Hi, our dealers keep asking for an electric multirotor drone that sprays crops. Their customers are contractors who treat fields too wet, steep or small for a tractor. It needs a 68 L tank and a payload of 101.2 kg, because some liquid fertilisers weigh half as much again as water. At that load it should fly for 0.13 h, just under 8 minutes. It must stay up if one motor stops, even when full, and it must be able to land full on stubble. It has to follow the ground and see obstacles all round.

We want at least 14 L/min through the quarter-turn 110-03 flat-fan tips that farmers already buy (1.14 L/min each at 2.8 bar), with the liquid side good for 4.5 bar. Use the packs our dealers already stock and charge: 51.8 V, 42 Ah, 114 x 258 x 285 mm, 13.6 kg. How many is up to you. With packs in and the tank empty, keep it under 90 kg, since two people handle it on a ramp. For the road it has to pack into 1.2 x 1.2 m and 2.4 m high, done by one person in gloves without tools. Expect dust, chemicals and hosing down (IP55), and anything from -10 to 40 °C. A dealer must be able to replace a crashed arm with hand tools and no soldering.

We'll build 120 a year. We're a normal small aircraft and farm-equipment shop: welding, lathes, printers, mills and an assembly bench. Within reach are firms for castings, forgings, composites, circuit boards, tube bending, extrusions, rubber, sheet metal, and blown, rotational, injection and vacuum-formed plastics.

**Design reasoning**

**1. What a full tank asks for**

The design mass is 80.4 kg with packs. With 101.2 kg of payload that makes 181.6 kg, or 1,781 N. Three cases size the structure:
- 334 N of lift at one rotor
- 445 N under each of four feet, times 1.5 in a landing
- 4.5 bar in the spray lines

**2. Eight rotors, side by side**

Each rotor is 1,041 mm across. I estimate 10.3 N m at the 223 N each gives in full hover, so the motor's 15 N m peak gives about 324 N.
- Six such rotors lose. If one stops and its opposite is throttled back for balance, four give 1,296 N. Eight leave four at full thrust, the opposite one at 83% and its two neighbours at 41%. That balances tilt and spin and gives 1,833 N.
- Four stacked pairs lose. Half the disc area needs about 1.4 times the power, and the flight drops to about 6.4 minutes even with the packs run flat.

The rotor axes stand on a 3.0 m circle, which leaves 107 mm between neighbouring discs.

**3. Two packs**

Eight discs cover 6.8 m². Ideal hover takes 18.4 kW, and at about 63% overall that is 29 kW. Over 0.13 h this uses 3.8 kWh. One pack holds 2.2 kWh and two hold 4.35, so there are two, one on each side for balance.

**4. Arms that can only go up**

From fold pin to lamp an arm is 1.4 m long. Laid flat, eight of them do not fit a 1.2 m square. Hung down, they hit the floor, because the pin is only 716 mm above it. Raised to 86 degrees, they reach 2.11 m.

The arm is a 50 x 46 mm carbon tube. Where the lock holds it, the moment is 334 N x 1.21 m = 404 N m, or 116 MPa on 3,480 mm³.

**5. A lock that lift cannot unscrew**

Lift tries to fold the arm with 334 N x 1.315 m = 439 N m. The tube drops into a U-shaped seat, and a hand-turned collar slides over the seat's spigot, 97 mm from the pin. It carries 4.5 kN across its thread, so lift does not turn it. Lips on the side cheeks hook over the seat and take this load off its screws.

The 10 mm pin sees 4.2 kN in double shear, or 27 MPa. Disc springs give the fold an estimated 16 N m of friction, which steadies a raised arm while a catch is swung in behind it.

**6. The hub is a shallow box**

Two 3 mm aluminium plates stand 76 mm apart. Each arm loads them with 439 N m / 79 mm = 5.6 kN, inward above and outward below. Tenons on the cheeks carry this into the plates, so the screws need not take the shear. The upper plate has a 194 mm hatch over the electrics.

**7. Motors without gears**

- A bought 95 rpm/V motor set drives each propeller directly. It is rated 8 N m and 15 N m peak.
- Two 6002 bearings carry the shaft. Fan channels in the bell draw air through the windings.
- Folding blades turn on steel bushes held at both ends. Spin straightens them, and 0.9 N m of friction holds them when stowed.

**8. Getting 560 A out to the arms**

29 kW at 51.8 V is 560 A. Each pack feeds two 250 A plugs, with 140 A in each. Two copper rings of 26 x 3 mm share the current between eight 150 A arm connectors, at 70 A each. The rings lie in a sealed tub under the hatch.

Supply and throttle leads run inside each arm in one sleeve. A loose twist gives the slack for folding.

**9. A tank that hangs and a frame that lands**

The tank hangs on four M8 rods from the landing frame's hoops. Each rod is tightened on a sleeve, so the plastic is not clamped and has 1 mm to swell.

The hoops are 30 x 2 mm tube. Their weakest section is at the rod holes, 205 mm inboard of the feet: 445 N x 205 mm / 711 mm³ = 128 MPa. At 1.5 times that is 192 MPa, against a yield near 240.

**10. Sixteen tips under the rotors**

Two tips hang under each motor, 280 mm apart, so the spray bars fold with the arms. A separate boom would need its own fold. Two 8 L/min diaphragm pumps feed a manifold and eight 8 mm hoses. At 16 L/min each tip passes 1 L/min, at about 2.2 bar.

**11. Seeing and steering**

Radars look forward, back, to both sides, up and down, and a camera looks ahead. With one side blind, the aircraft could not be flown toward it. The second side radar's lead branches off the rear radar's, in a moulded joint that must be sealed because it lies outside the hub, and is still to be drawn. Two satellite receivers stand on masts, about 360 mm above the bus rings, to keep their compasses away from the current.

**Making 120 a year**

- Hub plates, walls and baskets: laser-cut, and bent where needed. This needs no tooling.
- Cheeks, seats, rails, clamps and controller cases: milled from 6061.
- Collars, sockets, motor bases and bells: turned, then milled where needed.
- Landing frame: tube bent soft, aged, welded and powder-coated.
- Motor mounts: sawn from one extrusion, then bored.
- Tank: rotationally moulded HDPE, with tapered cores for the rod tunnels.
- Canopy: vacuum-formed ASA, so every steep wall has draft.
- Tub, lid and radar hood: printed in PA12.
- Bought: motor sets, blades, carbon tubes, pumps, valves, sensors, connectors, packs.

**Assembly**

1. Weld and coat the landing frame.
2. Fit rails, manifold, flowmeter and tub to the lower plate.
3. Build each arm complete, lower it onto the lower plate, screw it down and plug it in.
4. Add the upper plate, catches and walls, and set the hub on the frame.
5. Clamp on the battery hangers and baskets.
6. Bring the tank up from below and hang it.
7. Add pumps, hoses, sensors and avionics, then shut the lid.
8. Fit canopy, packs and filler cap.

**Service**

A damaged arm is unplugged, its hose pulled from a push-in fitting, and the whole arm replaced. It comes out with its bracket, so the canopy, avionics and upper plate come off first. The landing frame and battery hangers cover some of the bracket's lower screws, so the tank has to be lowered and the hub unclamped from them as well.

**Check against the brief**

- Payload 101.2 kg: missed on the motors' rating, else to be tested. Thrust is enough, 2,592 N against 1,781 N. The motors start at 10.3 N m, above their rated 8, until about 41 kg has been sprayed. Flown full for 0.13 h they never drop to it, so the stronger motors must be rated for full hover at the final weight. Winding temperature is to be tested.
- Tank 68 L: to be tested. An estimated 74 L to the brim is only 9% more, so the first moulding must be filled and measured.
- 0.13 h: to be tested. It uses 87% of the packs, a thin reserve. Cold packs can hold back more than the rest, so near -10 °C they must start warm, at a temperature still to be found.
- One motor stopped: missed at the 87.7 kg below, to be tested at 80.4. Only 3% of thrust is in hand when full. Stronger motors are needed, sized at the final weight with thrust left for steering, and arm leads and connectors to match. The arms must be recalculated, since that thrust will pass their 334 N.
- Landing full: missed where only two feet touch, else to be tested. On four feet the frame takes 1.5 times the standing load by calculation. It would yield near 1.9, so the full weight on two feet is too much. The frame needs thicker tube, sized for two feet with the same 1.5. Bending at the rod holes alone asks for a 5 mm wall, which adds 3.2 kg.
- 14 L/min: to be tested against the tips' pressure. The pumps are rated for 16. Below about 11 L/min these tips fall under 1 bar and need smaller ones.
- 4.5 bar: to be tested. The pumps are rated for it, but the manifold and joints must be proved.
- Under 90 kg: missed with the landing tube that two feet need. The design mass is 80.4 kg, but a sum of the separate pieces comes to 87.7 kg. A 5 mm wall makes that 90.9, and leads, hoses and potting resin come on top. At 87.7 kg the thrust with one motor stopped is about 1% short, and the flight takes 92% of the packs. At 90.9 kg it is about 3% short, and the flight takes about 95%. The metal parts of the arms and hub must be lightened, by an amount to be worked out with the stronger motors and tube.
- Packed size: met, about 1.03 m square and 2.11 m high against 1.2 and 2.4 m.
- One person in gloves, no tools: missed, since nothing locks the rotors at their stowed angle. Everything moves by hand. The catches' tails end in 16 mm wide pads, because 8 mm would be small for a gloved finger. The pads are still to be tried in gloves. The arms must go up in order, every other one first, because the stowed blades lap with only 3 mm to spare. Each arm needs a clip that holds its two blades without pulling them out of line, and its shape has to be worked out within those 3 mm.
- IP55, chemicals and -10 to 40 °C: missed where fertiliser meets brass, else to be tested. The brass tee in the suction line must become stainless steel or plastic, and the brass ear clamps on the drop tubes stainless steel, since ammonia in liquid fertilisers can crack brass.
- Ground following: to be tested.
- Obstacles all round: missed close to the corners, else to be tested. The side radars point 6 degrees off square, so neighbours stand at most 96 degrees apart, and each of the four sees 100. The side ones also look 12 degrees up. As the four sit apart on the legs, their views meet only 2.9 to 3.5 m from the middle. That leaves a blind pocket at each corner, up to 1.5 m past the rotors, so the aircraft must react to an obstacle before it gets that near. One already there at take-off goes unseen, so the corners need radars of their own.
- Arm replacement: met, with the extra dismantling above. Hex keys and spanners undo the screws and nuts, and the arm's wires part at one latching plug.
- Dealers' packs: fit to be checked. The baskets leave 112 x 256 mm between their rubber strips, so a pack of 114 x 258 mm goes in only if it is slimmer below its top, as drawn. If it is not, the baskets must grow by 3 mm each way.
- Risks: the motor feeds have no fuses, since a blown one would stop a rotor, so a short relies on the packs' protection. That could stop all eight, so each feed needs a fuse that carries the motor's peak but blows before the packs' protection trips. Whether it is quick enough must be tested on the dealers' packs. There is no stop button. The motors stop by radio, and pulling four plugs isolates the aircraft. An arming key must keep the motors off during filling and pack changes, yet no fault in it may stop them in flight.

**Not yet safe to fly**

The stronger motors with their leads and connectors, the recalculated arms, the thicker landing tube, the lighter arms and hub, the blade clips, the fuses, the arming key, the corner radars, the joint in the radar lead, the new tee and the new ear clamps are not in the model that follows yet. All of them hold up its release.

design.py (build123d, millimetres) builds the pieces and their assembly, and ends with product, the parts list, where each made piece names the folder of its shop programs. Part 1 of 5:

FILE: design.py
"""Eight-rotor crop sprayer with folding arms, a 68 L tank and two side batteries."""

import functools
import math
from collections import defaultdict, namedtuple

from build123d import *


def sin(degrees):
    return math.sin(math.radians(degrees))


def cos(degrees):
    return math.cos(math.radians(degrees))


def tan(degrees):
    return math.tan(math.radians(degrees))


def polar(radius, angle):
    return radius * cos(angle), radius * sin(angle)


def corners(x, y):
    return [(x, y), (-x, y), (-x, -y), (x, -y)]


def swung(x, y, angle):
    return x * cos(angle) - y * sin(angle), x * sin(angle) + y * cos(angle)


# ---------------------------------------------------------------- holes
UP, DOWN, EAST, WEST, NORTH, SOUTH = (0, 0, 1), (0, 0, -1), (1, 0, 0), (-1, 0, 0), (0, 1, 0), (0, -1, 0)
ON_FLOOR = (Align.CENTER, Align.CENTER, Align.MIN)
ALONG = Plane.YZ.location  # turns a piece's z along +x, and its y up
PITCH = {3: 0.5, 4: 0.7, 5: 0.8, 6: 1, 8: 1.25, 10: 1}  # M10 is the fittings' fine thread
TAP_DRILL = {3: 2.5, 4: 3.3, 5: 4.2, 6: 5, 8: 6.8, 10: 9}
CLEAR = {3: 3.4, 4: 4.5, 5: 5.5, 6: 6.6, 8: 9}
CLINCH = {3: (4.2, 6.3, 1.5), 4: (5.4, 7.9, 2), 6: (8.7, 11, 4)}  # a self-clinching nut's hole, diameter and height
TAPPING_PILOT = 2.3  # for a 2.9 mm tapping screw in nylon
POINT = 0.3  # height of a drill's point, in diameters
Bore = namedtuple("Bore", "at along d depth through thread thread_depth", defaults=(True, 0, 0))


def plain(at, along, d, depth, through=True):
    return Bore(tuple(at), tuple(along), d, depth, through)


def tapped(at, along, size, depth, through=False):
    """A blind thread is drilled three and a half pitches deeper than it is tapped."""
    return Bore(tuple(at), tuple(along), TAP_DRILL[size], depth + (0 if through else 3.5 * PITCH[size]), through, size, depth)


# ---------------------------------------------------------------- layout
ARM_ANGLES = [22.5 + 45 * k for k in range(8)]
BAY_ANGLES = [45 * k for k in range(8)]  # between the arms; 270 is the front
ROTOR_ANGLES = [80, 100, 80, 70, -62, -40, 40, -10]
HUB_Z, HUB_H, PLATE_T = 678, 76, 3  # top of the lower plate; room between the plates
FOLD_R, FOLD_Z, RISE, FOLD = 185, HUB_H / 2, 1, 85
ARM_L = 1315  # fold pin to rotor axis
TUBE_D, TUBE_WALL, TUBE_FROM, TUBE_PAST = 50, 2, 15, 35
BANDS_X, BAND_LOOP_Z = (435, 765), -34
HARNESS_D = 12  # an arm's two feeds and its throttle lead, in one braided sleeve
TWIST_FROM, TWIST_PITCH, TWIST_R, TWISTS = 110, 330, 16, 3  # the harness lies in the tube in a loose twist, which gives 45 of slack; the fold takes 25

# ---------------------------------------------------------------- arm fold (x from the pin, along the arm)
CHEEK_T, CHEEK_GAP, CHEEK_TAIL, CHEEK_LIP = 8, 63, -45, 85
UPPER_SCREWS_X, LOWER_SCREWS_X, CHEEK_Y = (-35, 8, 52), (-35, 30, 52), (CHEEK_GAP + CHEEK_T) / 2  # clear of the catch above and of the rails below
CHEEK_WINDOWS = [(-26, 24), (32, 32)]  # middle and length
TENON_X, TENON_L, TENON_H, TENON_PLAY, TENON_RELIEF = -17, 18, 2.8, 0.15, 2.2  # a tenon in each plate locates the cheek and takes the shear off its screws
LIP_RELIEF = 4
SEAT_X, SEAT_T, SEAT_W, SEAT_TOP, SEAT_FOOT, SEAT_D = 77, 12, 82, 19, -36, 100
SEAT_SCREWS_Z, SEAT_SINK, SEAT_BORE, SEAT_HORN = (4, -26), (9, 5.5), TUBE_D + 0.1, 14
SPIGOT_D, SPIGOT_L = 62, 16
LOCK_D, LOCK_PITCH, LOCK_FROM, LOCK_L, LOCK_TURNS = 56, 2, 18, 18, 10  # thread M56 x 2
COLLAR_D, COLLAR_L, COLLAR_RING_D, COLLAR_RING_T, COLLAR_SCREWS_R = 68, 48, 71, 5, 30.5
DRAG_CORD, DRAG_SEAT_D, DRAG_SEAT_L = 2, 53.4, 2.7  # O-ring 50 x 2, squeezed 15%
SOCKET_D, SOCKET_TAIL, SOCKET_END, SOCKET_FLAT, SOCKET_SCREW_X = 58, -14, 70, 27.5, 45
PIN_D, BUSH_D, BUSH_FLANGE_D, BUSH_FLANGE_T = 10, 13, 20, CHEEK_GAP / 2 - SOCKET_FLAT
CROSS_SCREW_HEAD, SCREW_GUARD = 11.2, (8, 1.35, 45)  # a nylon sleeve keeps the harness off the cross screw: diameter, wall, length
PIN_GRIP = CHEEK_GAP + 2 * CHEEK_T
# The two bushes meet in the middle, and the bolt's shoulder is 2 short: two nested disc springs draw the cheeks onto their flanges with 5 kN.
# That gives 16 N m of friction, which keeps the arm at its stop while the catch is set.
PIN_L, PIN_THREAD, WASHER_M8_T, WASHER_M6_T = 80, 13, 1.6, 1.6  # ISO 7379 and ISO 7089
DISC_D, DISC_BORE, HINGE_SPRING_T, HINGE_SPRING_H = 20, 10.2, 3, 3.08  # DIN 2093, 3.3 high when free
# The catch is a strut on the upper plate. A finger swings it in behind the raised socket, to a stop 2 degrees past dead centre
CATCH_X, CATCH_T, CATCH_HUB, CATCH_TIP, CATCH_TAIL, CATCH_PAD_D, CATCH_PIVOT_D = UPPER_SCREWS_X[-1], 4, 6, 4, 20, 16, 8  # the tail ends in a round pad for a gloved finger
CATCH_RUN = CATCH_X - (FOLD_Z + PLATE_T + CATCH_T) / tan(FOLD + RISE)  # along the arm, from the raised socket's axis
CATCH_REACH, CATCH_SWING = math.hypot(CATCH_RUN, CHEEK_Y) - SOCKET_D / 2 - 0.3, round(math.degrees(math.atan2(CHEEK_Y, CATCH_RUN))) + 2
CATCH_PIN_D, CATCH_PIN_L, CATCH_PIN_R, CATCH_PIN_ANGLE, CATCH_SLOT_W = 4, 8, 11.5, 110, 5
CATCH_SLACK = math.degrees((CATCH_SLOT_W - CATCH_PIN_D) / 2 / CATCH_PIN_R)
CATCH_SLOT = (CATCH_PIN_ANGLE - CATCH_SWING + CATCH_SLACK, CATCH_PIN_ANGLE - CATCH_SLACK)
CATCH_CORD, CATCH_RING_H, CATCH_FLANGE_T = 1.5, 1.2, 1.5  # an O-ring, squeezed 20%, keeps it where it is set
CATCH_BUSH_L = CATCH_T + CATCH_RING_H + CATCH_FLANGE_T

CHEEK_EDGE_HOLES = [tapped((x, s * FOLD_Z, CHEEK_T / 2), (0, -s, 0), 5, 12) for s, row in ((1, UPPER_SCREWS_X), (-1, LOWER_SCREWS_X)) for x in row]
CHEEK_EDGE_HOLES += [tapped((*swung(SEAT_X, z, RISE), CHEEK_T / 2), (*polar(-1, RISE), 0), 5, 11) for z in SEAT_SCREWS_Z]
SEAT_HOLES = [plain((s * CHEEK_Y, z, 0), UP, CLEAR[5], SEAT_T) for s in (1, -1) for z in SEAT_SCREWS_Z]
COLLAR_HOLES = [tapped((*polar(COLLAR_SCREWS_R, 45 + 90 * k), COLLAR_L), DOWN, 3, 6) for k in range(4)]
COLLAR_RING_HOLES = [plain((*h.at[:2], COLLAR_RING_T), DOWN, CLEAR[3], COLLAR_RING_T) for h in COLLAR_HOLES]

# Turned outlines are (radius, z), from the low end up.
SEAT_H, SEAT_LEAD = SEAT_T + SPIGOT_L, 1.5
SEAT_OUT = [(SEAT_D / 2, 0), (SEAT_D / 2, SEAT_T), (SPIGOT_D / 2 - 0.04, SEAT_T), (SPIGOT_D / 2 - 0.04, SEAT_H - SEAT_LEAD), (SPIGOT_D / 2 - 0.04 - SEAT_LEAD, SEAT_H)]
SEAT_IN = [(SEAT_BORE / 2, 0), (SEAT_BORE / 2, SEAT_H)]
SLEEVE_OUT = [(LOCK_D / 2 - 1, 0), (LOCK_D / 2, 1), (LOCK_D / 2, LOCK_L - 1), (LOCK_D / 2 - 1, LOCK_L)]
SLEEVE_IN = [(TUBE_D / 2 + 0.58, 0), (TUBE_D / 2 + 0.08, 0.5), (TUBE_D / 2 + 0.08, LOCK_L)]
LOCK_RELIEF = LOCK_FROM + LOCK_L + 2 * LOCK_PITCH
COLLAR_OUT = [(COLLAR_D / 2 - 0.5, 0), (COLLAR_D / 2, 0.5), (COLLAR_D / 2, COLLAR_L)]
COLLAR_IN = [(SPIGOT_D / 2 + 0.5, 0), (SPIGOT_D / 2, 0.5), (SPIGOT_D / 2, SPIGOT_L + 1), (LOCK_D / 2, SPIGOT_L + 1), (LOCK_D / 2, LOCK_RELIEF), (TUBE_D / 2 + 0.1, LOCK_RELIEF),
             (TUBE_D / 2 + 0.1, COLLAR_L - DRAG_SEAT_L), (DRAG_SEAT_D / 2, COLLAR_L - DRAG_SEAT_L), (DRAG_SEAT_D / 2, COLLAR_L)]
COLLAR_RING_OUT = [(COLLAR_RING_D / 2, 0), (COLLAR_RING_D / 2, COLLAR_RING_T - 1), (COLLAR_RING_D / 2 - 1, COLLAR_RING_T)]
COLLAR_RING_IN = [(TUBE_D / 2 + 0.3, 0), (TUBE_D / 2 + 0.3, COLLAR_RING_T - 0.5), (TUBE_D / 2 + 0.8, COLLAR_RING_T)]
SOCKET_OUT = [(SOCKET_D / 2 - 1.5, SOCKET_TAIL), (SOCKET_D / 2, SOCKET_TAIL + 1.5), (SOCKET_D / 2, SOCKET_END - 1), (SOCKET_D / 2 - 1, SOCKET_END)]
SOCKET_IN = [(24, SOCKET_TAIL), (21, SOCKET_TAIL + 3), (21, TUBE_FROM), (TUBE_D / 2 + 0.08, TUBE_FROM), (TUBE_D / 2 + 0.08, SOCKET_END - 1), (TUBE_D / 2 + 1.08, SOCKET_END)]
BUSH_OUT = [(BUSH_D / 2 - 0.485, -SOCKET_FLAT), (BUSH_D / 2 + 0.015, 0.5 - SOCKET_FLAT), (BUSH_D / 2 + 0.015, 0), (BUSH_FLANGE_D / 2, 0), (BUSH_FLANGE_D / 2, BUSH_FLANGE_T)]
BUSH_IN = [(PIN_D / 2, -SOCKET_FLAT), (PIN_D / 2, BUSH_FLANGE_T)]
CATCH_BUSH_OUT = [(CATCH_PIVOT_D / 2 - 0.33, 0), (CATCH_PIVOT_D / 2 - 0.03, 0.3), (CATCH_PIVOT_D / 2 - 0.03, CATCH_T + CATCH_RING_H), (CATCH_HUB, CATCH_T + CATCH_RING_H), (CATCH_HUB, CATCH_BUSH_L)]
CATCH_BUSH_IN = [(2.6, 0), (2.6, CATCH_BUSH_L)]

# ---------------------------------------------------------------- motor (origin: rotor axis on the tube's axis)
MOUNT_FROM, MOUNT_TO, MOUNT_D, MOUNT_BORE, MOUNT_LEAD = -62, 46, 58, TUBE_D + 0.04, 1
MOUNT_KEY_X = -50  # a screw on each side enters a hole in the tube, and sets the rotor's axis upright
DECK_Z, DECK_T, DECK_W, DECK_R, DECK_NECK = 31, 5, 80, 46, 36
EAR_Z, EAR_W, SLIT = -38, 28, 2
MOUNT_CLAMPS_X, MOUNT_CLAMP_Z, LAMP_SCREW_X = (-42, 2), -32.5, 41
BASE_SCREWS, FOOT_SCREWS = corners(20, 34), [(19, 7.5), (-19, 7.5)]  # the foot is screwed to one side of the slit
BASE_D, BASE_TOP, TOWER_TOP, VENTS, VENT_W, VENT_R = 116, 39, 68, 18, 8, 46
STATOR_D, STATOR_BORE, STATOR_Z, STATOR_H, SLOTS = 111, 70, 48, 18, 36
AIRWAYS, AIRWAY_D, AIRWAY_R = 10, 12, 26
PLENUM_R, PLENUM_H, DECK_VENT_D = 33, 2, 10  # a recess under the base joins the airways to four holes in the deck, which feed and drain them
WIRE_WAY_W, WIRE_WAY_R = 16, 38
BEARING_D, SHAFT_D, BEARING_W, BALL_D, BEARINGS_Z = 32, 15, 9, 4.8, (37, 59)  # 6002
BEARING_SEAT_R, JOURNAL_R = 32.02 / 2, 15.01 / 2  # H7 and k6: the lower outer ring is bonded and takes the lift, the upper one floats
WAVE_D, WAVE_BORE, WAVE_T, WAVE_H, WAVES = 31.4, 26.5, 0.4, 2, 3  # a wave spring under the upper outer ring, 3 high when free, preloads the pair with 90 N
BELL_D, RING_FROM, RING_TO, YOKE_BORE, MAGNETS = 121, 41, 74, 117, 42
YOKE_FIT = 0.08  # the ring is shrunk on the bell's bare skirt over retaining compound: the fit centres it, and the bond holds it when frost slackens the fit
BELL_TOP, FAN_Z, FAN_WAYS, FAN_W, FAN_R, BELL_CAP_T = 78, 75, 10, 16, 38, 3
PROP_Z, PROP_SCREWS, PILOT_D = BELL_TOP + BELL_CAP_T, corners(9, 16), 10
PIVOT_X, PROP_CLAMP_T, PROP_CLAMP_W, PROP_LUG_T, PROP_BAR_T, PROP_BAR_BEVEL = 42, 11, 28, 5, 7, 2
PIVOT_D, WASHER_T, ROOT_T, PIVOT_SINK, PIVOT_HOLE = 10, 2, 8, 1.5, 6.2
PIVOT_FLANGE_D, PIVOT_FLANGE_T, PIVOT_SOCKET, PIVOT_THREAD = 14, 2, 3, 16  # the bush is pressed through the clamp and enters the bar: both take the blade's pull
BLADE_PLAY, BLADE_SPRING_T, BLADE_SPRING_H = 0.2, 0.5, 0.75  # a disc spring, 1.15 high when free, presses the washers on the blade with 235 N: 0.9 N m
SPRING_SEAT_D, SPRING_SEAT_H = DISC_D + 0.5, BLADE_SPRING_H - BLADE_PLAY
BLADE_Z = PROP_Z + PROP_CLAMP_T + BLADE_PLAY + WASHER_T + ROOT_T / 2
BAR_Z = BLADE_Z + ROOT_T / 2 + WASHER_T
BLADE_FOLD = (-141, 120)  # until the blade meets the propeller bar, or the bell
# For transport each clamp is set aslant to its arm and its two blades are laid along the arm, so that they lap over their neighbours' with 3 to spare.
STOWED = {1: (142, 40, -140), 0: (131, 64, -119)}  # the clamp's angle and its blades', on the odd (clockwise) and the even rotors
# radius, then y and z of the leading edge and of the trailing edge, and the thickness; 343 mm of pitch
BLADE_ROWS = [(49, -9.5, 0, 9.5, 0, 6.5), (68, -16, 1, 17, -1, 7), (100, -29, 7, 38, -11, 8), (150, -37, 10, 61, -21, 8), (210, -38, 10, 58, -15, 7),
              (300, -35, 10, 48, -6, 5.5), (410, -27, 10, 33, 2, 4), (490, -20, 10, 21, 5.5, 3), (520.5, -16, 10, 16, 6.5, 2.2)]

MOUNT_DECK_HOLES = [plain((x, y, DECK_Z), DOWN, CLEAR[4], DECK_T) for x, y in BASE_SCREWS]
MOUNT_DECK_HOLES += [plain((x, y, DECK_Z), DOWN, DECK_VENT_D, DECK_T) for x, y in corners(*polar(AIRWAY_R, 2 * 360 / AIRWAYS))]
MOUNT_JIG_HOLES = [tapped((x, y, EAR_Z), UP, 4, 8) for x, y in FOOT_SCREWS]
MOUNT_JIG_HOLES += [plain((x, -EAR_W / 2, MOUNT_CLAMP_Z), NORTH, CLEAR[4], (EAR_W - SLIT) / 2) for x in MOUNT_CLAMPS_X]
MOUNT_JIG_HOLES += [tapped((x, EAR_W / 2, MOUNT_CLAMP_Z), SOUTH, 4, (EAR_W - SLIT) / 2, True) for x in MOUNT_CLAMPS_X]
MOUNT_JIG_HOLES += [plain((LAMP_SCREW_X, s * MOUNT_D / 2, 0), (0, -s, 0), CLEAR[3], 5) for s in (1, -1)]
MOUNT_JIG_HOLES += [tapped((MOUNT_KEY_X, s * MOUNT_D / 2, 0), (0, -s, 0), 4, 5, True) for s in (1, -1)]
BASE_HOLES = [tapped((x, y, BASE_TOP), DOWN, 4, BASE_TOP - DECK_Z, True) for x, y in BASE_SCREWS]
BELL_HOLES = [tapped((x, y, BELL_TOP), DOWN, 5, 8.5, True) for x, y in PROP_SCREWS]
BELL_CAP_HOLES = [plain((x, y, BELL_CAP_T), DOWN, CLEAR[5], BELL_CAP_T) for x, y in PROP_SCREWS]
PROP_CLAMP_HOLES = [plain((x, y, PROP_LUG_T), DOWN, CLEAR[5], PROP_LUG_T) for x, y in PROP_SCREWS]
PROP_BAR_HOLES = [plain((x, 0, PROP_BAR_T), DOWN, d, PROP_BAR_T) for x, d in ((PIVOT_X, PIVOT_HOLE), (-PIVOT_X, PIVOT_HOLE), (0, CLEAR[4]))]

BASE_OUT = [(DECK_R, DECK_Z), (BASE_D / 2, BASE_TOP - 2), (BASE_D / 2, BASE_TOP), (STATOR_BORE / 2 + 1.5, BASE_TOP), (STATOR_BORE / 2 + 1.5, STATOR_Z),
            (STATOR_BORE / 2 - 0.02, STATOR_Z), (STATOR_BORE / 2 - 0.02, TOWER_TOP - 1), (STATOR_BORE / 2 - 1.02, TOWER_TOP)]
BASE_IN = [(PLENUM_R, DECK_Z), (PLENUM_R, DECK_Z + PLENUM_H), (BEARING_D / 2 + 1, DECK_Z + PLENUM_H), (BEARING_SEAT_R, DECK_Z + PLENUM_H + 1),
           (BEARING_SEAT_R, BEARINGS_Z[0] + BEARING_W), (14, BEARINGS_Z[0] + BEARING_W), (14, BEARINGS_Z[1] - WAVE_H),
           (BEARING_SEAT_R, BEARINGS_Z[1] - WAVE_H), (BEARING_SEAT_R, TOWER_TOP - 0.5), (BEARING_D / 2 + 0.5, TOWER_TOP)]
BELL_OUT = [((YOKE_BORE + YOKE_FIT) / 2 - 0.3, TOWER_TOP), ((YOKE_BORE + YOKE_FIT) / 2, TOWER_TOP + 0.6), ((YOKE_BORE + YOKE_FIT) / 2, RING_TO), (BELL_D / 2, RING_TO), (BELL_D / 2, BELL_TOP)]
BELL_IN = [(9.7, BELL_TOP), (9.7, BELL_TOP - 2), (SHAFT_D / 2 + 0.4, BELL_TOP - 2), (SHAFT_D / 2, BELL_TOP - 2.4), (SHAFT_D / 2, TOWER_TOP)]
BELL_SKIRT_R, BELL_HOLLOWS = 55, [(9.8, 69.5), (26, 72.5)]  # inside the skirt: inner radius and roof of each step
BELL_CAP_BEVEL = 30
BELL_CAP_OUT = [(BELL_D / 2, 0), (BELL_D / 2, 1), (BELL_D / 2 - (BELL_CAP_T - 1) / tan(BELL_CAP_BEVEL), BELL_CAP_T)]
BELL_CAP_IN = [(PILOT_D / 2, 0), (PILOT_D / 2, BELL_CAP_T)]
CLIP_T, CLIP_GROOVE_D, CLIP_GROOVE_W = 1, 14.3, 1.1  # DIN 471, put on along the shaft
SHAFT_OUT = [(SHAFT_D / 2 - 0.8, 32.5), (JOURNAL_R, 33.3), (JOURNAL_R, BEARINGS_Z[0] - CLIP_GROOVE_W), (CLIP_GROOVE_D / 2, BEARINGS_Z[0] - CLIP_GROOVE_W), (CLIP_GROOVE_D / 2, BEARINGS_Z[0]),
             (JOURNAL_R, BEARINGS_Z[0]), (JOURNAL_R, TOWER_TOP + 0.5), (SHAFT_D / 2 + 0.02, TOWER_TOP + 1), (SHAFT_D / 2 + 0.02, BELL_TOP - 2), (9.5, BELL_TOP - 2), (9.5, BELL_TOP),
             (PILOT_D / 2 - 0.02, BELL_TOP), (PILOT_D / 2 - 0.02, PROP_Z + 4), (PILOT_D / 2 - 1.02, PROP_Z + 5)]
INNER_SPACER_D, INNER_SPACER_BORE, INNER_SPACER_L = 19, 15.1, BEARINGS_Z[1] - BEARINGS_Z[0] - BEARING_W  # between the inner rings
PIVOT_L = BAR_Z + PIVOT_SOCKET - PROP_Z  # the screw draws the bar tight on the bush, not on the blade
PIVOT_OUT = [(PIVOT_FLANGE_D / 2, 0.1), (PIVOT_FLANGE_D / 2, PIVOT_FLANGE_T), (PIVOT_D / 2 + 0.015, PIVOT_FLANGE_T), (PIVOT_D / 2 + 0.015, PROP_CLAMP_T - 1.2),
             (PIVOT_D / 2 - 0.025, PROP_CLAMP_T - 0.7), (PIVOT_D / 2 - 0.025, PIVOT_L - 0.3), (PIVOT_D / 2 - 0.2, PIVOT_L)]
PIVOT_IN = [(TAP_DRILL[6] / 2, 0.1), (TAP_DRILL[6] / 2, PIVOT_L - PIVOT_THREAD), (3, PIVOT_L - PIVOT_THREAD), (3, PIVOT_L)]

# ---------------------------------------------------------------- motor controller and nozzles (same origin)
ESC_FROM, ESC_TO, ESC_W, ESC_Z, ESC_TOP, ESC_WALL, ESC_ROOF, ESC_BOARD_Z = -206, -63, 50, 27, 58, 3, 46, 38.5
ESC_STEPS = [(-126, 56), (-96, 50)]  # from this x on, the case is so high
FINS, FIN_PITCH, FIN_GAP, FIN_ROOT, FIN_FIRST = 13, 5.5, 3, 50, -201
ESC_RIBS_X, ESC_RIB_DEPTH, ESC_OUTLET_W, ESC_OUTLET_Z = (-88, -76), 1.5, 18, 38
ESC_SCREWS = [(x, s * 19) for x in (ESC_FROM + 6, ESC_TO - 6) for s in (1, -1)]
FLOOR_H, FLOOR_T, WIRE_HOLE_X, WIRE_HOLE_L, WIRE_HOLE_W = 13, 2, -108, 40, 20
STRAP_X, STRAP_L, STRAP_T, STRAP_TOP, STRAP_SCREWS_X, STRAP_SCREW_Z, STRAP_CORNER = -155, 64, 1.5, 40.5, (-179, -131), 32.5, 5
STRAP_LUG_Z, STRAP_BOLT_Z, STRAP_BEND, STRAP_FLAT = -39, -33.5, 1.5, 2  # two screws across the slit draw the strap's halves shut
STRAP_REACH = TUBE_D / 2 + STRAP_T + STRAP_BEND
STRAP_TURN = math.degrees(math.acos((SLIT / 2 + STRAP_T + STRAP_BEND) / math.hypot(STRAP_REACH, STRAP_FLAT)) - math.atan2(STRAP_FLAT, STRAP_REACH))  # how far each half goes round the tube
# The controller is drawn down on a rubber saddle, whose collar lines and seals the wire slots in its floor and in the tube
ESC_LIFT, ESC_PAD, ESC_PAD_X, ESC_PAD_SQUEEZE, ESC_COLLAR_T, ESC_COLLAR_Z = 2.5, (108, 30), -136, 0.3, 1.5, 20
STRAP_HOLE_Z = STRAP_SCREW_Z + ESC_LIFT
FOOT_L, FOOT_T, FOOT_BOSS_D, FOOT_H, FOOT_SEAT = 50, 5, 26, 14, 4
DROP_D, DROP_WALL, DROP_END, DROP_SLOT_Z = 20, 1.5, -150, -112
DROP_L = EAR_Z - FOOT_SEAT - DROP_END
TEE_Z, DROOP, SPRAY_BAR_D, SPRAY_BAR_FROM, SPRAY_BAR_L, NOZZLE_Y = -166, 4, 14, 16, 108, 140
TEE_SPIGOT, TEE_INLET = 14, 16  # the spigot in the drop tube, and the depth of its push-in inlet for 8 mm hose (ISO 14743)
UNION_AT, UNION_SLOPE = (-62, 0, -72), 35

ESC_HOLES = [tapped((x, y, ESC_Z), UP, 3, 7.5) for x, y in ESC_SCREWS]
ESC_SIDE_HOLES = [tapped((x, s * ESC_W / 2, STRAP_SCREW_Z), (0, -s, 0), 3, ESC_WALL, True) for s in (1, -1) for x in STRAP_SCREWS_X]
ESC_FLOOR_HOLES = [plain((x, y, ESC_Z), DOWN, CLEAR[3], FLOOR_T) for x, y in ESC_SCREWS]
FOOT_HOLES = [plain((x, y, -FOOT_T), UP, CLEAR[4], FOOT_T) for x, y in FOOT_SCREWS]

# ---------------------------------------------------------------- hub and canopy (origin: middle of the lower plate's top)
HUB_R, UPPER_R, HATCH_R, NOTCH_R = 272, 261, 97, 260  # the power board lifts out through the hatch
FOLD_STOP_R = FOLD_R + FOLD_Z / tan(FOLD + RISE) - SOCKET_D / 2 / sin(FOLD + RISE)  # where the raised socket meets the upper plate
POST_R, POST_D = 222, 10
CANOPY_T, RIM_Z, DRAFT, DECK_EDGE_Z, DECK_SLOPE, CROWN_Z, CREASE_R = 2.5, 6, 3, 94, 5, 164, 7
CANOPY_THINNED = 0.1  # forming draws the steep walls thinner than the deck
DECK_EDGE_R = HUB_R - (DECK_EDGE_Z - RIM_Z) * tan(DRAFT)
SPINE_SIDE, SPINE_NOSE, SPINE_HORN = [(98, CROWN_Z), (142, 100)], [(85, CROWN_Z), (268, 107)], [(130, CROWN_Z), (262, 94)]
SCOOP_R, SCOOP_ROWS = 183, [(50, 24), (180, 58)]  # height and half width
SLOT_W, SLOT_MOUTH_W, SLOT_MOUTH_R, SLOT_CORNER, SIDE_TRIM_X, WHIP_SLOT_W, WHIP_SLOT_R = 66, 85, 246, 11, 259, 20, 268
WALL_T, WALL_W, WALL_H, WALL_FLANGE, WALL_BEND, WALL_SCREWS_Y, WALL_SCREW_X = 2, 118, 72, 21, 3, 40, -14
WALL_R = HUB_R + RIM_Z * tan(DRAFT) - CANOPY_T / cos(DRAFT) - 0.02
WALL_FACE = Rot(0, -DRAFT, 0)  # x points out of the wall's face, z runs up it
PANEL_Z, PANEL_SCREWS_Y, TOP_SCREW_X = 46, 52, 245
SOCKETS_Y, SOCKET_Z, SOCKET_SCREWS_Y, SOCKET_WINDOW = 30, 38, 22, (30, 16)
WHIP_BAYS, SIDE_BAYS, LAMP_BAY = {225: 155, 315: -155}, (0, 180), 270  # each whip is swivelled so far down
MASTS, MAST_D, MAST_L, MAST_FOOT_T, MAST_SEAT, MAST_SCREWS_R = [(58, 52), (-58, 52)], 20, 197, 12, 3, 18
MAST_WAY = 10
MAST_SCREWS = [polar(MAST_SCREWS_R, a) for a in (30, 150, 270)]
HEAD_D, HEAD_H, HEAD_SOCKET, RECEIVER_H, HEAD_SCREWS_X = 66, 29, 18, 14, 26
HOOD_W, HOOD_FROM, HOOD_TO, HOOD_TOP, HOOD_WALL = 54, -258, -172, 151, 2.5
NOSE_SLOPE = math.degrees(math.atan2(SPINE_NOSE[0][1] - SPINE_NOSE[1][1], SPINE_NOSE[1][0] - SPINE_NOSE[0][0]))
NOSE = Pos(0, -SPINE_NOSE[1][0], SPINE_NOSE[1][1]) * Rot(NOSE_SLOPE, 0, 0)  # y runs up the canopy's nose, z out of it
HOOD_SCREWS, HOOD_LEAD_Y, HOOD_SEAT = [(0, 73), (0, 86)], 58, 0.05
DAMPERS, DAMPER_H, TRAY_T, TRAY_W = corners(88, 88), 12, 2, 192
TRAY_Z, TRAY_SLOTS_Y = HUB_H + PLATE_T + DAMPER_H, {1: 68, -1: -74}
AVIONICS = {"Flight controller": ((0, -8), (44, 94, 30)), "Radio": ((-58, 0), (48, 80, 18)), "Power module": ((58, 0), (48, 72, 22))}  # place and size
GROMMET_R, GROMMET_HOLE = 195, 24
GROMMETS = [polar(GROMMET_R, bay) for bay in BAY_ANGLES[1::2]]

# ---------------------------------------------------------------- sealed bay (same origin): a tub under the hatch and a lid over it
TUB_R, TUB_WALL, TUB_FLOOR, TUB_RIM, TUB_RIM_T, TUB_POST_D = 104, 2.5, 2, (98, 108), 3, 9  # sixteen sides; the rim's inner and outer half width
SPONGE_T, SPONGE_H = 3, 2  # both gaskets: free and squeezed
TUB_H = HUB_H - SPONGE_H
LID_W, LID_CORNER, LID_WALL, LID_H, LID_FLANGE, LID_FLANGE_T, LID_LAND = 200, 12, 2, 59, 14, 4.5, 5  # inside width
LID_SCREWS = [swung(LID_W / 2 + 9.5, s * 52, turn) for turn in (0, 90, 180, 270) for s in (1, -1)]
LID_SOCKET_Z, LID_SOCKET_D = 38, 12
# Two copper rings, each on its own side of a barrier, share the batteries' current out. Each lug has a screw of its own.
BUSES, BUS_T, BUS_Z, BUS_EDGE, BARRIER_T, BARRIER_Z = {"Plus bus": (26, 52), "Minus bus": (58, 84)}, 3, 10, 9, 2, 23
BATTERY_LUGS, BOARD_LUG, BUS_FIXINGS = (67.5, 112.5, 247.5, 292.5), 337.5, (22.5, 157.5, 202.5)  # angles; the motors' lugs lie between the arms
LUGS, LUG_X, LUG_W, LUG_T = {"Cable lug": (9.5, 7, 16), "Motor lug": (5.5, 3.6, 12), "Board lug": (4.2, 2.3, 12)}, 13, 13, 2  # barrel's diameter, bore and height
TERMINAL_L, TERMINAL_WASHER = 12, (14, 1.5)
ARM_SOCKET_Z, ARM_WINDOW, ARM_SOCKET_SCREWS, ARM_SOCKET_BACK, ARM_PLUG_L, ARM_LEAD_Z = 26, (24, 22), 17.5, 8, 34, -7
# Split rubber seals round the leads: hole, circle of the leads, and their diameters. Then the seal in each side of the tub, and its height.
SEALS = {"Battery seal": (32, 7.8, (9, 9, 9, 9)), "Pump seal": (22, 5.5, (4, 3, 7, 3)), "Radar seal": (18, 4, (4, 4, 3)), "Lead seal": (12, 0, (4,)), "Bay vent": (12, 0, ())}
ENTRIES = {0: ("Battery seal", 52), 180: ("Battery seal", 52), 45: ("Pump seal", 56), 315: ("Pump seal", 56), 225: ("Radar seal", 56), 270: ("Radar seal", 42),
           135: ("Lead seal", 56), 90: ("Bay vent", 42)}
BOARD_R, BOARD_W, BOARD_T, BOARD_Z, BOARD_SCREWS = 95.5, 60, 1.6, 61, corners(19, 88)
BOARD_TOP = BOARD_Z + BOARD_T
PLUGS_X, PLUGS_Y, PLUG_PITCH, PLUG_H, OUTLET_H = 19, 35, 14, 7, 12  # JST XH in two rows, each with a CAN bus of its own; XT30
PLUG_ROWS = {-1: ("radar bus", "rear radar", "altitude radar", "side radar", "front radar"), 1: ("spray bus", "level probe", "rear pump", "front pump", "flowmeter", "camera")}
BOARD_PLUGS = {name: (s * PLUGS_X, PLUGS_Y - k * PLUG_PITCH) for s, row in PLUG_ROWS.items() for k, name in enumerate(row)}
OUTLETS = {"power module": (10, -48), "rear pump": (10, -58), "front pump": (10, -68)}
INLETS = {"battery": (0, -79), "12 V": (0, 52)}
XT_PITCH, PLUS_SIDE = 5, -1  # each XT30 on 51.8 V has its plus pole toward -x

# ---------------------------------------------------------------- landing frame (floor coordinates)
LEG_D, LEG_WALL, LEG_BEND = 30, 2, 65
HOOP_Z, HOOP_Y, SHOULDER_X, SKID_X, LEG_Y, KNEE_Z, ARCH_Z, ARCH_SLOPE = 650, 222, 297, 395, 410, 292, 100, 35
HEEL_Z = LEG_D / 2 + LEG_BEND - LEG_BEND * tan((90 + ARCH_SLOPE) / 2)  # the corner that the foot's bend rounds off
HALF_FRAME = [(0, -HOOP_Y, HOOP_Z), (SHOULDER_X, -HOOP_Y, HOOP_Z), (SKID_X, -LEG_Y, KNEE_Z), (SKID_X, -LEG_Y, HEEL_Z), (SKID_X, (ARCH_Z - HEEL_Z) / tan(ARCH_SLOPE) - LEG_Y, ARCH_Z)]
SIDE_FRAME = HALF_FRAME + [(x, -y, z) for x, y, z in HALF_FRAME[::-1]]
SPLICE_D, SPLICE_BORE, SPLICE_L = LEG_D - 2 * LEG_WALL - 0.2, 20, 180  # a sleeve inside each hoop backs the butt weld and shares its moment
CROSS_D, CROSS_WALL, CROSS_Z, CROSS_SHORT = 22, 2, 243, 10.5
HANGER_Y, HANGER_X, HANGER_WALL, HANGER_END_Z, SPLAY = 85, 318, 1.5, 255, 3
HANGER = [(s * (HANGER_X + (HOOP_Z - z) * tan(SPLAY)), 0, z) for s, z in ((-1, HANGER_END_Z), (-1, HOOP_Z), (1, HOOP_Z), (1, HANGER_END_Z))]
RAIL_X, RAIL_T, RAIL_END, RAIL_SCREWS_Y = 102, 12, 252, (-186, -45, 45, 186)
CLAMP_GAP, CLAMP_L, CLAMP_EAR, CLAMP_H, CLAMP_SCREWS_X = 1, 56, 12, 20, 22
RAIL_H = HUB_Z - PLATE_T - HOOP_Z
RAIL_SEATS_Y = (-HOOP_Y, -HANGER_Y, HANGER_Y, HOOP_Y)
CRADLE_Z, CRADLE_W, CRADLE_L, CRADLE_H, CRADLE_T, CRADLE_BEND, CRADLE_LIP, CRADLE_BOLTS_Z = 286, 124, 268, 140, 2, 2, 6, (22, 112)
CRADLE_SLEEVE_D = 10  # a sleeve through the hanger keeps each bolt from crushing it
CRADLE_GATE = 20  # the outer wall is so much lower: the pack slides out over it, under the arms
CRADLE = Pos(HANGER_X + (HOOP_Z - CRADLE_Z) * tan(SPLAY), 0, CRADLE_Z) * Rot(0, -SPLAY, 0) * Pos(LEG_D / 2, 0, 0)
CRADLE_DRAINS, CRADLE_DRAIN = [(CRADLE_W / 2, 60), (CRADLE_W / 2, -60)], (74, 90, 12)
BATTERY, BATTERY_X, PAD_T, BATTERY_HANDLE = (114, 258, 285), CRADLE_W / 2, 2, (11, 29, 4)
BUFFER, BUFFER_CORNER, BUFFER_RIM = (96, 12, 4), 2, 8  # rubber strips in the basket leave the pack 0.5 a side, and stand over the bolts' heads
WEBBING_W, WEBBING_T, BUCKLE, BUCKLE_Z = 25, 1.5, (8, 32, 40), 60  # a strap round pack and basket
PUMP_PLATE, PUMP_SCREWS, SADDLES_X, SADDLE_SCREWS_Z, SADDLE_T, SADDLE_EAR = (180, 86, 4), corners(30, 30), 55, 19, 10, 11
PUMP_AXIS_Y, PUMP_PORT_Z, PUMP_PORT_X = 44, 44, 62
SENSOR_ARM_L, SENSOR_ARM_W, SENSOR_EAR, SENSOR_SCREWS_Y, SENSOR_Z, REAR_RADAR_Z = 96, 14, 14, (74, 88), 197, 175
STAY_X, STAY_BACK, STAY_FOOT = 45, 9, 14  # a stay ties each front sensor arm to the cross tube, so far from the leg
DROP_PLATE_T, DROP_PLATE_W, DROP_PLATE_H, DROP_PLATE_FOOT, DROP_PLATE_SCREW, DROP_PLATE_BEND = 3, 28, 38, 32, 23, 4
RADAR = (20, 95, 55)

RAIL_HOLES = [tapped((y + s * CLAMP_SCREWS_X, CLAMP_GAP / 2, RAIL_T / 2), NORTH, 5, 13.5) for y in RAIL_SEATS_Y for s in (1, -1)]
RAIL_HOLES += [tapped((y, RAIL_H, RAIL_T / 2), SOUTH, 6, 14.5) for y in RAIL_SCREWS_Y]
CLAMP_CAP_HOLES = [plain((s * CLAMP_SCREWS_X, -CLAMP_GAP / 2 - CLAMP_EAR, RAIL_T / 2), NORTH, CLEAR[5], CLAMP_EAR) for s in (1, -1)]
SENSOR_ARM_HOLES = [tapped((s * CLAMP_SCREWS_X, CLAMP_GAP / 2, RAIL_T / 2), NORTH, 5, SENSOR_EAR, True) for s in (1, -1)]
SENSOR_ARM_HOLES += [plain((SENSOR_ARM_W / 2, y, RAIL_T / 2), WEST, CLEAR[4], SENSOR_ARM_W) for y in SENSOR_SCREWS_Y]
SENSOR_ARM_STAY_HOLES = [plain((0, STAY_X, RAIL_T), DOWN, CLEAR[4], RAIL_T)]
STAY_LOW = SENSOR_Z + RAIL_T / 2 - CROSS_Z
STAY_HOLES = [tapped((s * SADDLE_SCREWS_Z, CROSS_D / 2, SADDLE_T / 2), NORTH, 4, STAY_BACK, True) for s in (1, -1)] + [tapped((-STAY_LOW, 0, SADDLE_T / 2), WEST, 4, STAY_FOOT, True)]
SADDLE_FACE = CROSS_D / 2 - CLAMP_GAP  # from the tube's axis toward the plate
SADDLE_HOLES = [plain((s * SADDLE_SCREWS_Z, SADDLE_FACE - SADDLE_EAR, SADDLE_T / 2), NORTH, CLEAR[4], SADDLE_EAR) for s in (1, -1)]

# ---------------------------------------------------------------- tank (origin: middle of its top) and plumbing
TANK_Z, TANK_WALL, TANK_EDGE, TANK_BLEND, TANK_DEPTH, TANK_END = 606, 3.4, 14, 4, -391, 265  # 74 L to the brim: 68 L and air
TANK_FACET, FACET_TURN = 282, 12  # each end is a shallow prow of three faces
TANK_POOL = 3  # the melt gathers in tight corners, and leaves no smaller radius inside
TANK_FLANK = [(240, 0), (265, -65), (270, -145), (228, -210)]
TANK_SUMP_SIDE, TANK_SUMP_END = [(168, -210), (168, -305), (65, TANK_DEPTH)], [(215, -210), (215, -235), (65, TANK_DEPTH)]
TANK_NOSE, TANK_NOSE_W = [(310, 14), (500, -26), (500, -50), (TANK_END, -185)], 103
TANK_RIBS_X, TANK_RIB_W, TANK_RIB_TOP, TANK_RIB_FLOOR = 31, 28, -86, [(400, -213), (185, -226)]  # the hollow ribs run back, and drain into the sump
FILLER_TILT = 12
FILLER = Pos(0, -402, 34) * Rot(FILLER_TILT, 0, 0)
NECK_D, NECK_HOLE, FILLER_THREAD, FILLER_PITCH, FILLER_H, FILLER_BORE = 166, 144, 160, 3, 19, 136
FILLER_RELIEF, NECK_RELIEF = 1.5 * FILLER_PITCH, 1.5  # under the cap's roof, and at the neck's foot
VENT_PLUGS = [Pos(0, FILLER.position.Y, 3) * Rot(0, 0, s * 45) * Pos(0, -NECK_D / 2, 0) * Rot(90, 0, 0) for s in (1, -1)]  # a screw shuts each of the moulding's two vents
FILLER_CAP_D, FILLER_CAP_H, FILLER_CAP_T, GRIPS = 180, 21, 4, 14
GASKET_T, GASKET_SQUEEZE, BREATHER_D = 6, 1.8, 8  # closed-cell sponge: about 170 N, or 6 N m on the cap
ROD_X, ROD_HOLE, ROD_TAPER, ROD_SEAT_Z, ROD_L, ROD_TOP = 190, 12.3, 0.35, -183, 370, 679
ROD_SLEEVE_D, ROD_SLEEVE_WALL, TANK_FLOAT = 12, 1.5, 1  # each rod is drawn tight on a sleeve; the tank only sits on the nuts, with room to swell
SADDLE_WASHER_D, SADDLE_WASHER_T = 20, 3  # above and below the hoop
ROD_SLEEVE_TOP = HOOP_Z - LEG_D / 2 - SADDLE_WASHER_T - TANK_Z
RODS = corners(ROD_X, HOOP_Y)
BOSS_HOLE, BOSS_L, BOSS_THREAD, BOSS_STUD, PROBE_AT = 40, 15, 20, 17, (0, 110)  # M20 x 1.5, for the strainer and the level probe
BOSS_SEAL_D, BOSS_SEAL_H = 25, 1.6  # O-ring 20 x 2, squeezed 20%
STRAINER_Z, BRANCH_Z, BRANCH_X, VALVES_X = 183, 121, -15, 46
HOSE_Z, MANIFOLD, MANIFOLD_PORTS_Y, MANIFOLD_SCREWS_Y, FLOWMETER_Y = 620, (38, 96, 20), (-36, -12, 12, 36), (-24, 24), -178
TIE_X, TIES_Z, TIE_STAND = 95, (565, 490), 12  # along the facet of the tank's end, heights, and off its face
PILLAR_L = HUB_Z - PLATE_T - HOSE_Z - MANIFOLD[2] / 2
FLOWMETER_SCREWS = [(0, FLOWMETER_Y + 14), (0, FLOWMETER_Y - 14)]

NECK_OUT = [(NECK_HOLE / 2 - 0.1, -3), (NECK_HOLE / 2 - 0.1, 0), (FILLER_THREAD / 2 - 3, 0), (FILLER_THREAD / 2 - 3, NECK_RELIEF),
            (FILLER_THREAD / 2, NECK_RELIEF), (FILLER_THREAD / 2, FILLER_H - 2), (FILLER_THREAD / 2 - 2, FILLER_H)]
NECK_IN = [(FILLER_BORE / 2, -3), (FILLER_BORE / 2, FILLER_H - 2), (FILLER_BORE / 2 + 3, FILLER_H - 2), (FILLER_BORE / 2 + 3, FILLER_H)]
CAP_ROOF = FILLER_CAP_H - FILLER_CAP_T
FILLER_CAP_OUT = [(FILLER_CAP_D / 2, -3), (FILLER_CAP_D / 2, FILLER_CAP_H - 2), (FILLER_CAP_D / 2 - 2, FILLER_CAP_H), (20, FILLER_CAP_H), (19, FILLER_CAP_H + 3)]
FILLER_CAP_IN = [(FILLER_THREAD / 2 + 1, -3), (FILLER_THREAD / 2 + 1, -1), (FILLER_THREAD / 2, 0), (FILLER_THREAD / 2, CAP_ROOF), (BREATHER_D / 2, CAP_ROOF), (BREATHER_D / 2, FILLER_CAP_H + 3)]
BOSS_OUT = [(16, -BOSS_L), (17, 1 - BOSS_L), (17, -4), (35, -4), (35, 0), (BOSS_HOLE / 2 - 0.1, 0), (BOSS_HOLE / 2 - 0.1, 2.5), (BOSS_HOLE / 2 - 0.6, 3)]
BOSS_IN = [(BOSS_SEAL_D / 2, -BOSS_L), (BOSS_SEAL_D / 2, BOSS_SEAL_H - BOSS_L), (BOSS_THREAD / 2, BOSS_SEAL_H - BOSS_L), (BOSS_THREAD / 2, 3)]
TANK_NUT_L = 63
TANK_NUT_OUT = [(6, -TANK_NUT_L), (6.5, 0.5 - TANK_NUT_L), (6.5, -3), (13, -3), (13, 0)]
TANK_NUT_THREAD = 20  # M8
TANK_NUT_IN = [(4.5, -TANK_NUT_L), (4.5, -TANK_NUT_THREAD), (4, -TANK_NUT_THREAD), (4, 0)]
SPACER_L = ROD_SLEEVE_TOP - TANK_FLOAT
SPACER_OUT = [(13, 0), (13, 3), (8, 6), (8, SPACER_L)]
SPACER_IN = [(ROD_SLEEVE_D / 2 + 0.1, 0), (ROD_SLEEVE_D / 2 + 0.1, SPACER_L)]
POST_OUT = [(POST_D / 2 - 0.5, 0), (POST_D / 2, 0.5), (POST_D / 2, HUB_H - 0.5), (POST_D / 2 - 0.5, HUB_H)]
POST_HOLES = [tapped((0, 0, 0), UP, 4, 9), tapped((0, 0, HUB_H), DOWN, 4, 9)]
HEAD_OUT = [(12, 0), (17, HEAD_H - 4), (HEAD_D / 2, HEAD_H - 4), (HEAD_D / 2, HEAD_H)]
HEAD_IN = [(MAST_D / 2 + 0.55, 0), (MAST_D / 2 + 0.05, 0.5), (MAST_D / 2 + 0.05, HEAD_SOCKET), (7, HEAD_SOCKET), (7, HEAD_H)]
HEAD_HOLES = [plain((s * HEAD_SCREWS_X, 0, HEAD_H), DOWN, CLEAR[3], 4) for s in (1, -1)]
MAST_FOOT_HOLES = [tapped((x, y, 0), UP, 3, 7) for x, y in MAST_SCREWS]
MANIFOLD_HOLES = [tapped((s * MANIFOLD[0] / 2, y, 0), (-s, 0, 0), 10, 7) for s in (1, -1) for y in MANIFOLD_PORTS_Y]

MANIFOLD_HOLES += [plain((MANIFOLD[0] / 2, y, 0), WEST, 5, MANIFOLD[0]) for y in MANIFOLD_PORTS_Y]
MANIFOLD_HOLES += [plain((0, -MANIFOLD[1] / 2, 0), NORTH, 8.5, MANIFOLD[1] / 2 + MANIFOLD_PORTS_Y[-1] + 4, False), tapped((0, -MANIFOLD[1] / 2, 0), NORTH, 10, 7)]
MANIFOLD_SCREWS = [(10, MANIFOLD_SCREWS_Y[0]), (-10, MANIFOLD_SCREWS_Y[1])]
MANIFOLD_HOLES += [plain((x, y, MANIFOLD[2] / 2), DOWN, CLEAR[4], MANIFOLD[2]) for x, y in MANIFOLD_SCREWS]

UPPER_SCREWS, LOWER_SCREWS = ([swung(FOLD_R + x, s * CHEEK_Y, a) for a in ARM_ANGLES for s in (1, -1) for x in row] for row in (UPPER_SCREWS_X, LOWER_SCREWS_X))
WALL_SCREWS = [swung(WALL_R + WALL_SCREW_X, s * WALL_SCREWS_Y, a) for a in BAY_ANGLES for s in (1, -1)]
RAIL_SCREWS = [(s * RAIL_X, y) for s in (1, -1) for y in RAIL_SCREWS_Y]
POSTS = [polar(POST_R, a) for a in BAY_ANGLES]
CATCH_PINS = [swung(FOLD_R + CATCH_X + CATCH_PIN_R * cos(CATCH_PIN_ANGLE), CHEEK_Y + CATCH_PIN_R * sin(CATCH_PIN_ANGLE), a) for a in ARM_ANGLES]
CATCH_PIN_HOLES = [plain((x, y, PLATE_T), DOWN, CATCH_PIN_D - 0.02, PLATE_T) for x, y in CATCH_PINS]
LID_HOLES = [tapped((x, y, PLATE_T), DOWN, 4, PLATE_T, True) for x, y in LID_SCREWS]


# ================================================================ features that several pieces share
def aim(at, way):
    """A place whose z points the given way."""
    return Plane(origin=tuple(at), z_dir=tuple(way)).location


def spot(place, point=(0, 0, 0)):
    return (place * Pos(*point)).position


def heading(place, way):
    return spot(place, way) - spot(place)


def half_section(outside, inside=None):
    """The section to revolve about z; without an inside it is solid."""
    inside = inside or [(0, outside[0][1]), (0, outside[-1][1])]
    with BuildSketch(Plane.XZ) as section:
        Polygon(*outside, *inside[::-1], align=None)
    return section.sketch


def turned(outside, inside=None, holes=()):
    with BuildPart() as piece:
        revolve(half_section(outside, inside), Axis.Z)
        drill(holes)
    return piece.part


@functools.cache
def hole_shape(d, depth, through, thread, thread_depth):
    wall = [(thread / 2, 0), (thread / 2, thread_depth)] if thread else [(d / 2, 0)]
    if not (thread and through):
        wall += [(d / 2, thread_depth)] * bool(thread) + [(d / 2, depth)]
    return turned(wall, [(0, 0), (0, depth + (0 if through else POINT * d))])


def drill(holes):
    """Cuts the holes into the piece that is being built."""
    if holes:
        add([aim(hole.at, hole.along) * hole_shape(*hole[2:]) for hole in holes], mode=Mode.SUBTRACT)


def rod(at, way, d, length, mode=Mode.ADD):
    """Adds or cuts a cylinder from a point along a direction."""
    with Locations(aim(at, way)):
        Cylinder(d / 2, length, align=ON_FLOOR, mode=mode)


def block(x0, x1, y0, y1, z0, z1, mode=Mode.ADD):
    with Locations((x0, y0, z0)):
        Box(x1 - x0, y1 - y0, z1 - z0, align=Align.MIN, mode=mode)


def nearest(vertices, points):
    return [vertices.sort_by_distance((x, y, 0))[0] for x, y in points]


def plain_tube(d, wall, length):
    with BuildPart() as tube:
        with BuildSketch():
            Circle(d / 2)
            Circle(d / 2 - wall, mode=Mode.SUBTRACT)
        extrude(amount=length)
    return tube.part


def folded(middle, thickness, radius, plane):
    """The section of a bent sheet, round the corner points of its middle line."""
    with BuildSketch(plane) as section:
        with BuildLine():
            FilletPolyline(*middle, radius=radius + thickness / 2)
        trace(line_width=thickness)
    return section.sketch


def bent_tube(points, wall, holes):
    with BuildPart() as tube:
        with BuildLine() as path:
            FilletPolyline(*points, radius=LEG_BEND)
        with BuildSketch(Plane(origin=points[0], z_dir=Vector(points[1]) - Vector(points[0]))):
            Circle(LEG_D / 2)
            Circle(LEG_D / 2 - wall, mode=Mode.SUBTRACT)
        sweep(path=path.wire())
        drill(holes)
    return tube.part


def facets(line, *turns):
    """Planes through each stretch of a (radius, z) line, swung about z. The body lies to the right of the line."""
    return [(Vector(*polar(r0, turn), z0), Vector(*polar(z0 - z1, turn), r1 - r0).normalized()) for (r0, z0), (r1, z1) in zip(line, line[1:]) for turn in turns]


def upright(distance, *turns):
    return facets([(distance, 0), (distance, -1)], *turns)


def between(low, high):
    return [(Vector(0, 0, low), Vector(DOWN)), (Vector(0, 0, high), Vector(UP))]


def faceted(planes, radius, inset):
    """The body behind all the planes, its edges rounded, and its skin set in by inset."""
    with BuildPart() as body:
        Box(2000, 2000, 2000)
        for point, normal in planes:
            split(bisect_by=Plane(point - normal * radius, z_dir=normal), keep=Keep.BOTTOM)
        offset(amount=radius - inset)
    return body.part


def seam(edges, *solids):
    """Those of the edges that lie on the skin of each solid."""
    for solid in solids:
        bounds, skin = solid.bounding_box(optimal=False), solid.shell()
        near = [edge for edge in edges if all(low - 1 < v < high + 1 for low, v, high in zip(bounds.min, edge @ 0.4, bounds.max))]
        edges = [edge for edge in near if skin.distance_to(edge @ 0.4) < 1e-4]
    return edges


def blended(first, second, radius, mode=Mode.ADD):
    """Two bodies joined, or one cut by the other, with a fillet along their seam."""
    with BuildPart() as body:
        add(first)
        add(second, mode=mode)
        fillet(seam(body.edges(), second, first), radius)
    return body.part


# ================================================================ hub
def mortises():
    with BuildSketch() as slots:
        with PolarLocations(FOLD_R + TENON_X, 8, ARM_ANGLES[0]):
            with Locations((0, CHEEK_Y), (0, -CHEEK_Y)):
                Rectangle(TENON_L + TENON_PLAY, CHEEK_T + 2 * TENON_PLAY)
    return slots.sketch


def make_lower_plate():
    with BuildPart() as plate:
        with BuildSketch():
            RegularPolygon(HUB_R, 8, major_radius=False, rotation=22.5)
            with PolarLocations(NOTCH_R + 30, 8, ARM_ANGLES[0]):
                RectangleRounded(60, SLOT_MOUTH_W, 3, mode=Mode.SUBTRACT)
            add(mortises(), mode=Mode.SUBTRACT)
            for points, d in ((LOWER_SCREWS, CLEAR[5]), (RAIL_SCREWS, CLEAR[6]), (GROMMETS, GROMMET_HOLE), (BOARD_SCREWS, CLEAR[3]),
                              (WALL_SCREWS + POSTS + MANIFOLD_SCREWS + FLOWMETER_SCREWS, CLEAR[4])):
                with Locations(*points):
                    Circle(d / 2, mode=Mode.SUBTRACT)
        extrude(amount=PLATE_T)
    return plate.part


def make_upper_plate():
    with BuildPart() as plate:
        with BuildSketch():
            RegularPolygon(UPPER_R, 8, major_radius=False, rotation=22.5)
            with PolarLocations(FOLD_STOP_R + 100, 8, ARM_ANGLES[0]):
                SlotOverall(200, SOCKET_D + 0.6, mode=Mode.SUBTRACT)
            with PolarLocations(NOTCH_R + 30, 8, ARM_ANGLES[0]):
                Rectangle(60, SLOT_MOUTH_W, mode=Mode.SUBTRACT)
            Circle(HATCH_R, mode=Mode.SUBTRACT)
            add(mortises(), mode=Mode.SUBTRACT)
            for points, d in ((UPPER_SCREWS, CLEAR[5]), (POSTS + DAMPERS, CLEAR[4])):
                with Locations(*points):
                    Circle(d / 2, mode=Mode.SUBTRACT)
        extrude(amount=PLATE_T)
        drill(CATCH_PIN_HOLES + LID_HOLES)
    return plate.part


def make_hub_post():
    return turned(POST_OUT, holes=POST_HOLES)


def behind_wall(y, z):
    return WALL_FACE * aim((-WALL_T, y, z), WEST)


def clinch_holes(nuts, thickness):
    """nuts: (size, place), each on the sheet's back."""
    return [plain(spot(place), heading(place, DOWN), CLINCH[size][0], thickness) for size, place in nuts]


def wall_middle(z):
    return -WALL_T / 2 / cos(DRAFT) - z * tan(DRAFT), z


PETAL = Pos(DECK_EDGE_R, 0, DECK_EDGE_Z) * Rot(0, DECK_SLOPE, 0)  # on the canopy's top, x outward and z out of it
TAB = Pos(-WALL_R, 0, 0) * PETAL * Pos(TOP_SCREW_X - DECK_EDGE_R, 0, -CANOPY_T - 0.02)  # the socket wall's top, under the canopy's screw
TAB_MIDDLE = spot(TAB, (-9, 0, -WALL_T / 2))
TAB_CORNER_Z = (TAB_MIDDLE.Z - (wall_middle(0)[0] - TAB_MIDDLE.X) * tan(DECK_SLOPE)) / (1 - tan(DRAFT) * tan(DECK_SLOPE))
SIDE_WALL = [(-WALL_FLANGE, WALL_T / 2), wall_middle(WALL_T / 2), wall_middle(WALL_H)]
SOCKET_WALL = [*SIDE_WALL[:2], wall_middle(TAB_CORNER_Z), (TAB_MIDDLE.X, TAB_MIDDLE.Z)]
WALL_FOOT_NUTS = [(4, Pos(WALL_SCREW_X, s * WALL_SCREWS_Y, WALL_T)) for s in (1, -1)]
SIDE_WALL_NUTS = WALL_FOOT_NUTS + [(4, behind_wall(s * PANEL_SCREWS_Y, PANEL_Z)) for s in (1, -1)]
SOCKET_WALL_NUTS = WALL_FOOT_NUTS + [(3, behind_wall(s * SOCKETS_Y + t * SOCKET_SCREWS_Y, SOCKET_Z)) for s in (1, -1) for t in (1, -1)] + [(4, TAB * aim((0, 0, -WALL_T), DOWN))]
SIDE_WALL_HOLES = [tapped(spot(WALL_FACE, (0, 0, PANEL_Z)), heading(WALL_FACE, WEST), 6, WALL_T, True)._replace(d=5.25)]  # M6 x 0.75, for a lamp or an antenna


def make_side_wall():
    with BuildPart() as wall:
        extrude(folded(SIDE_WALL, WALL_T, WALL_BEND, Plane.XZ), WALL_W / 2, both=True)
        drill(SIDE_WALL_HOLES + clinch_holes(SIDE_WALL_NUTS, WALL_T))
    return wall.part


def make_socket_wall():
    with BuildPart() as wall:
        extrude(folded(SOCKET_WALL, WALL_T, WALL_BEND, Plane.XZ), WALL_W / 2, both=True)
        with BuildSketch(Plane(WALL_FACE * Plane.YZ.location)):
            with Locations((SOCKETS_Y, SOCKET_Z), (-SOCKETS_Y, SOCKET_Z)):
                RectangleRounded(*SOCKET_WINDOW, 2)
        extrude(amount=2 * WALL_T, both=True, mode=Mode.SUBTRACT)
        drill(clinch_holes(SOCKET_WALL_NUTS, WALL_T))
    return wall.part
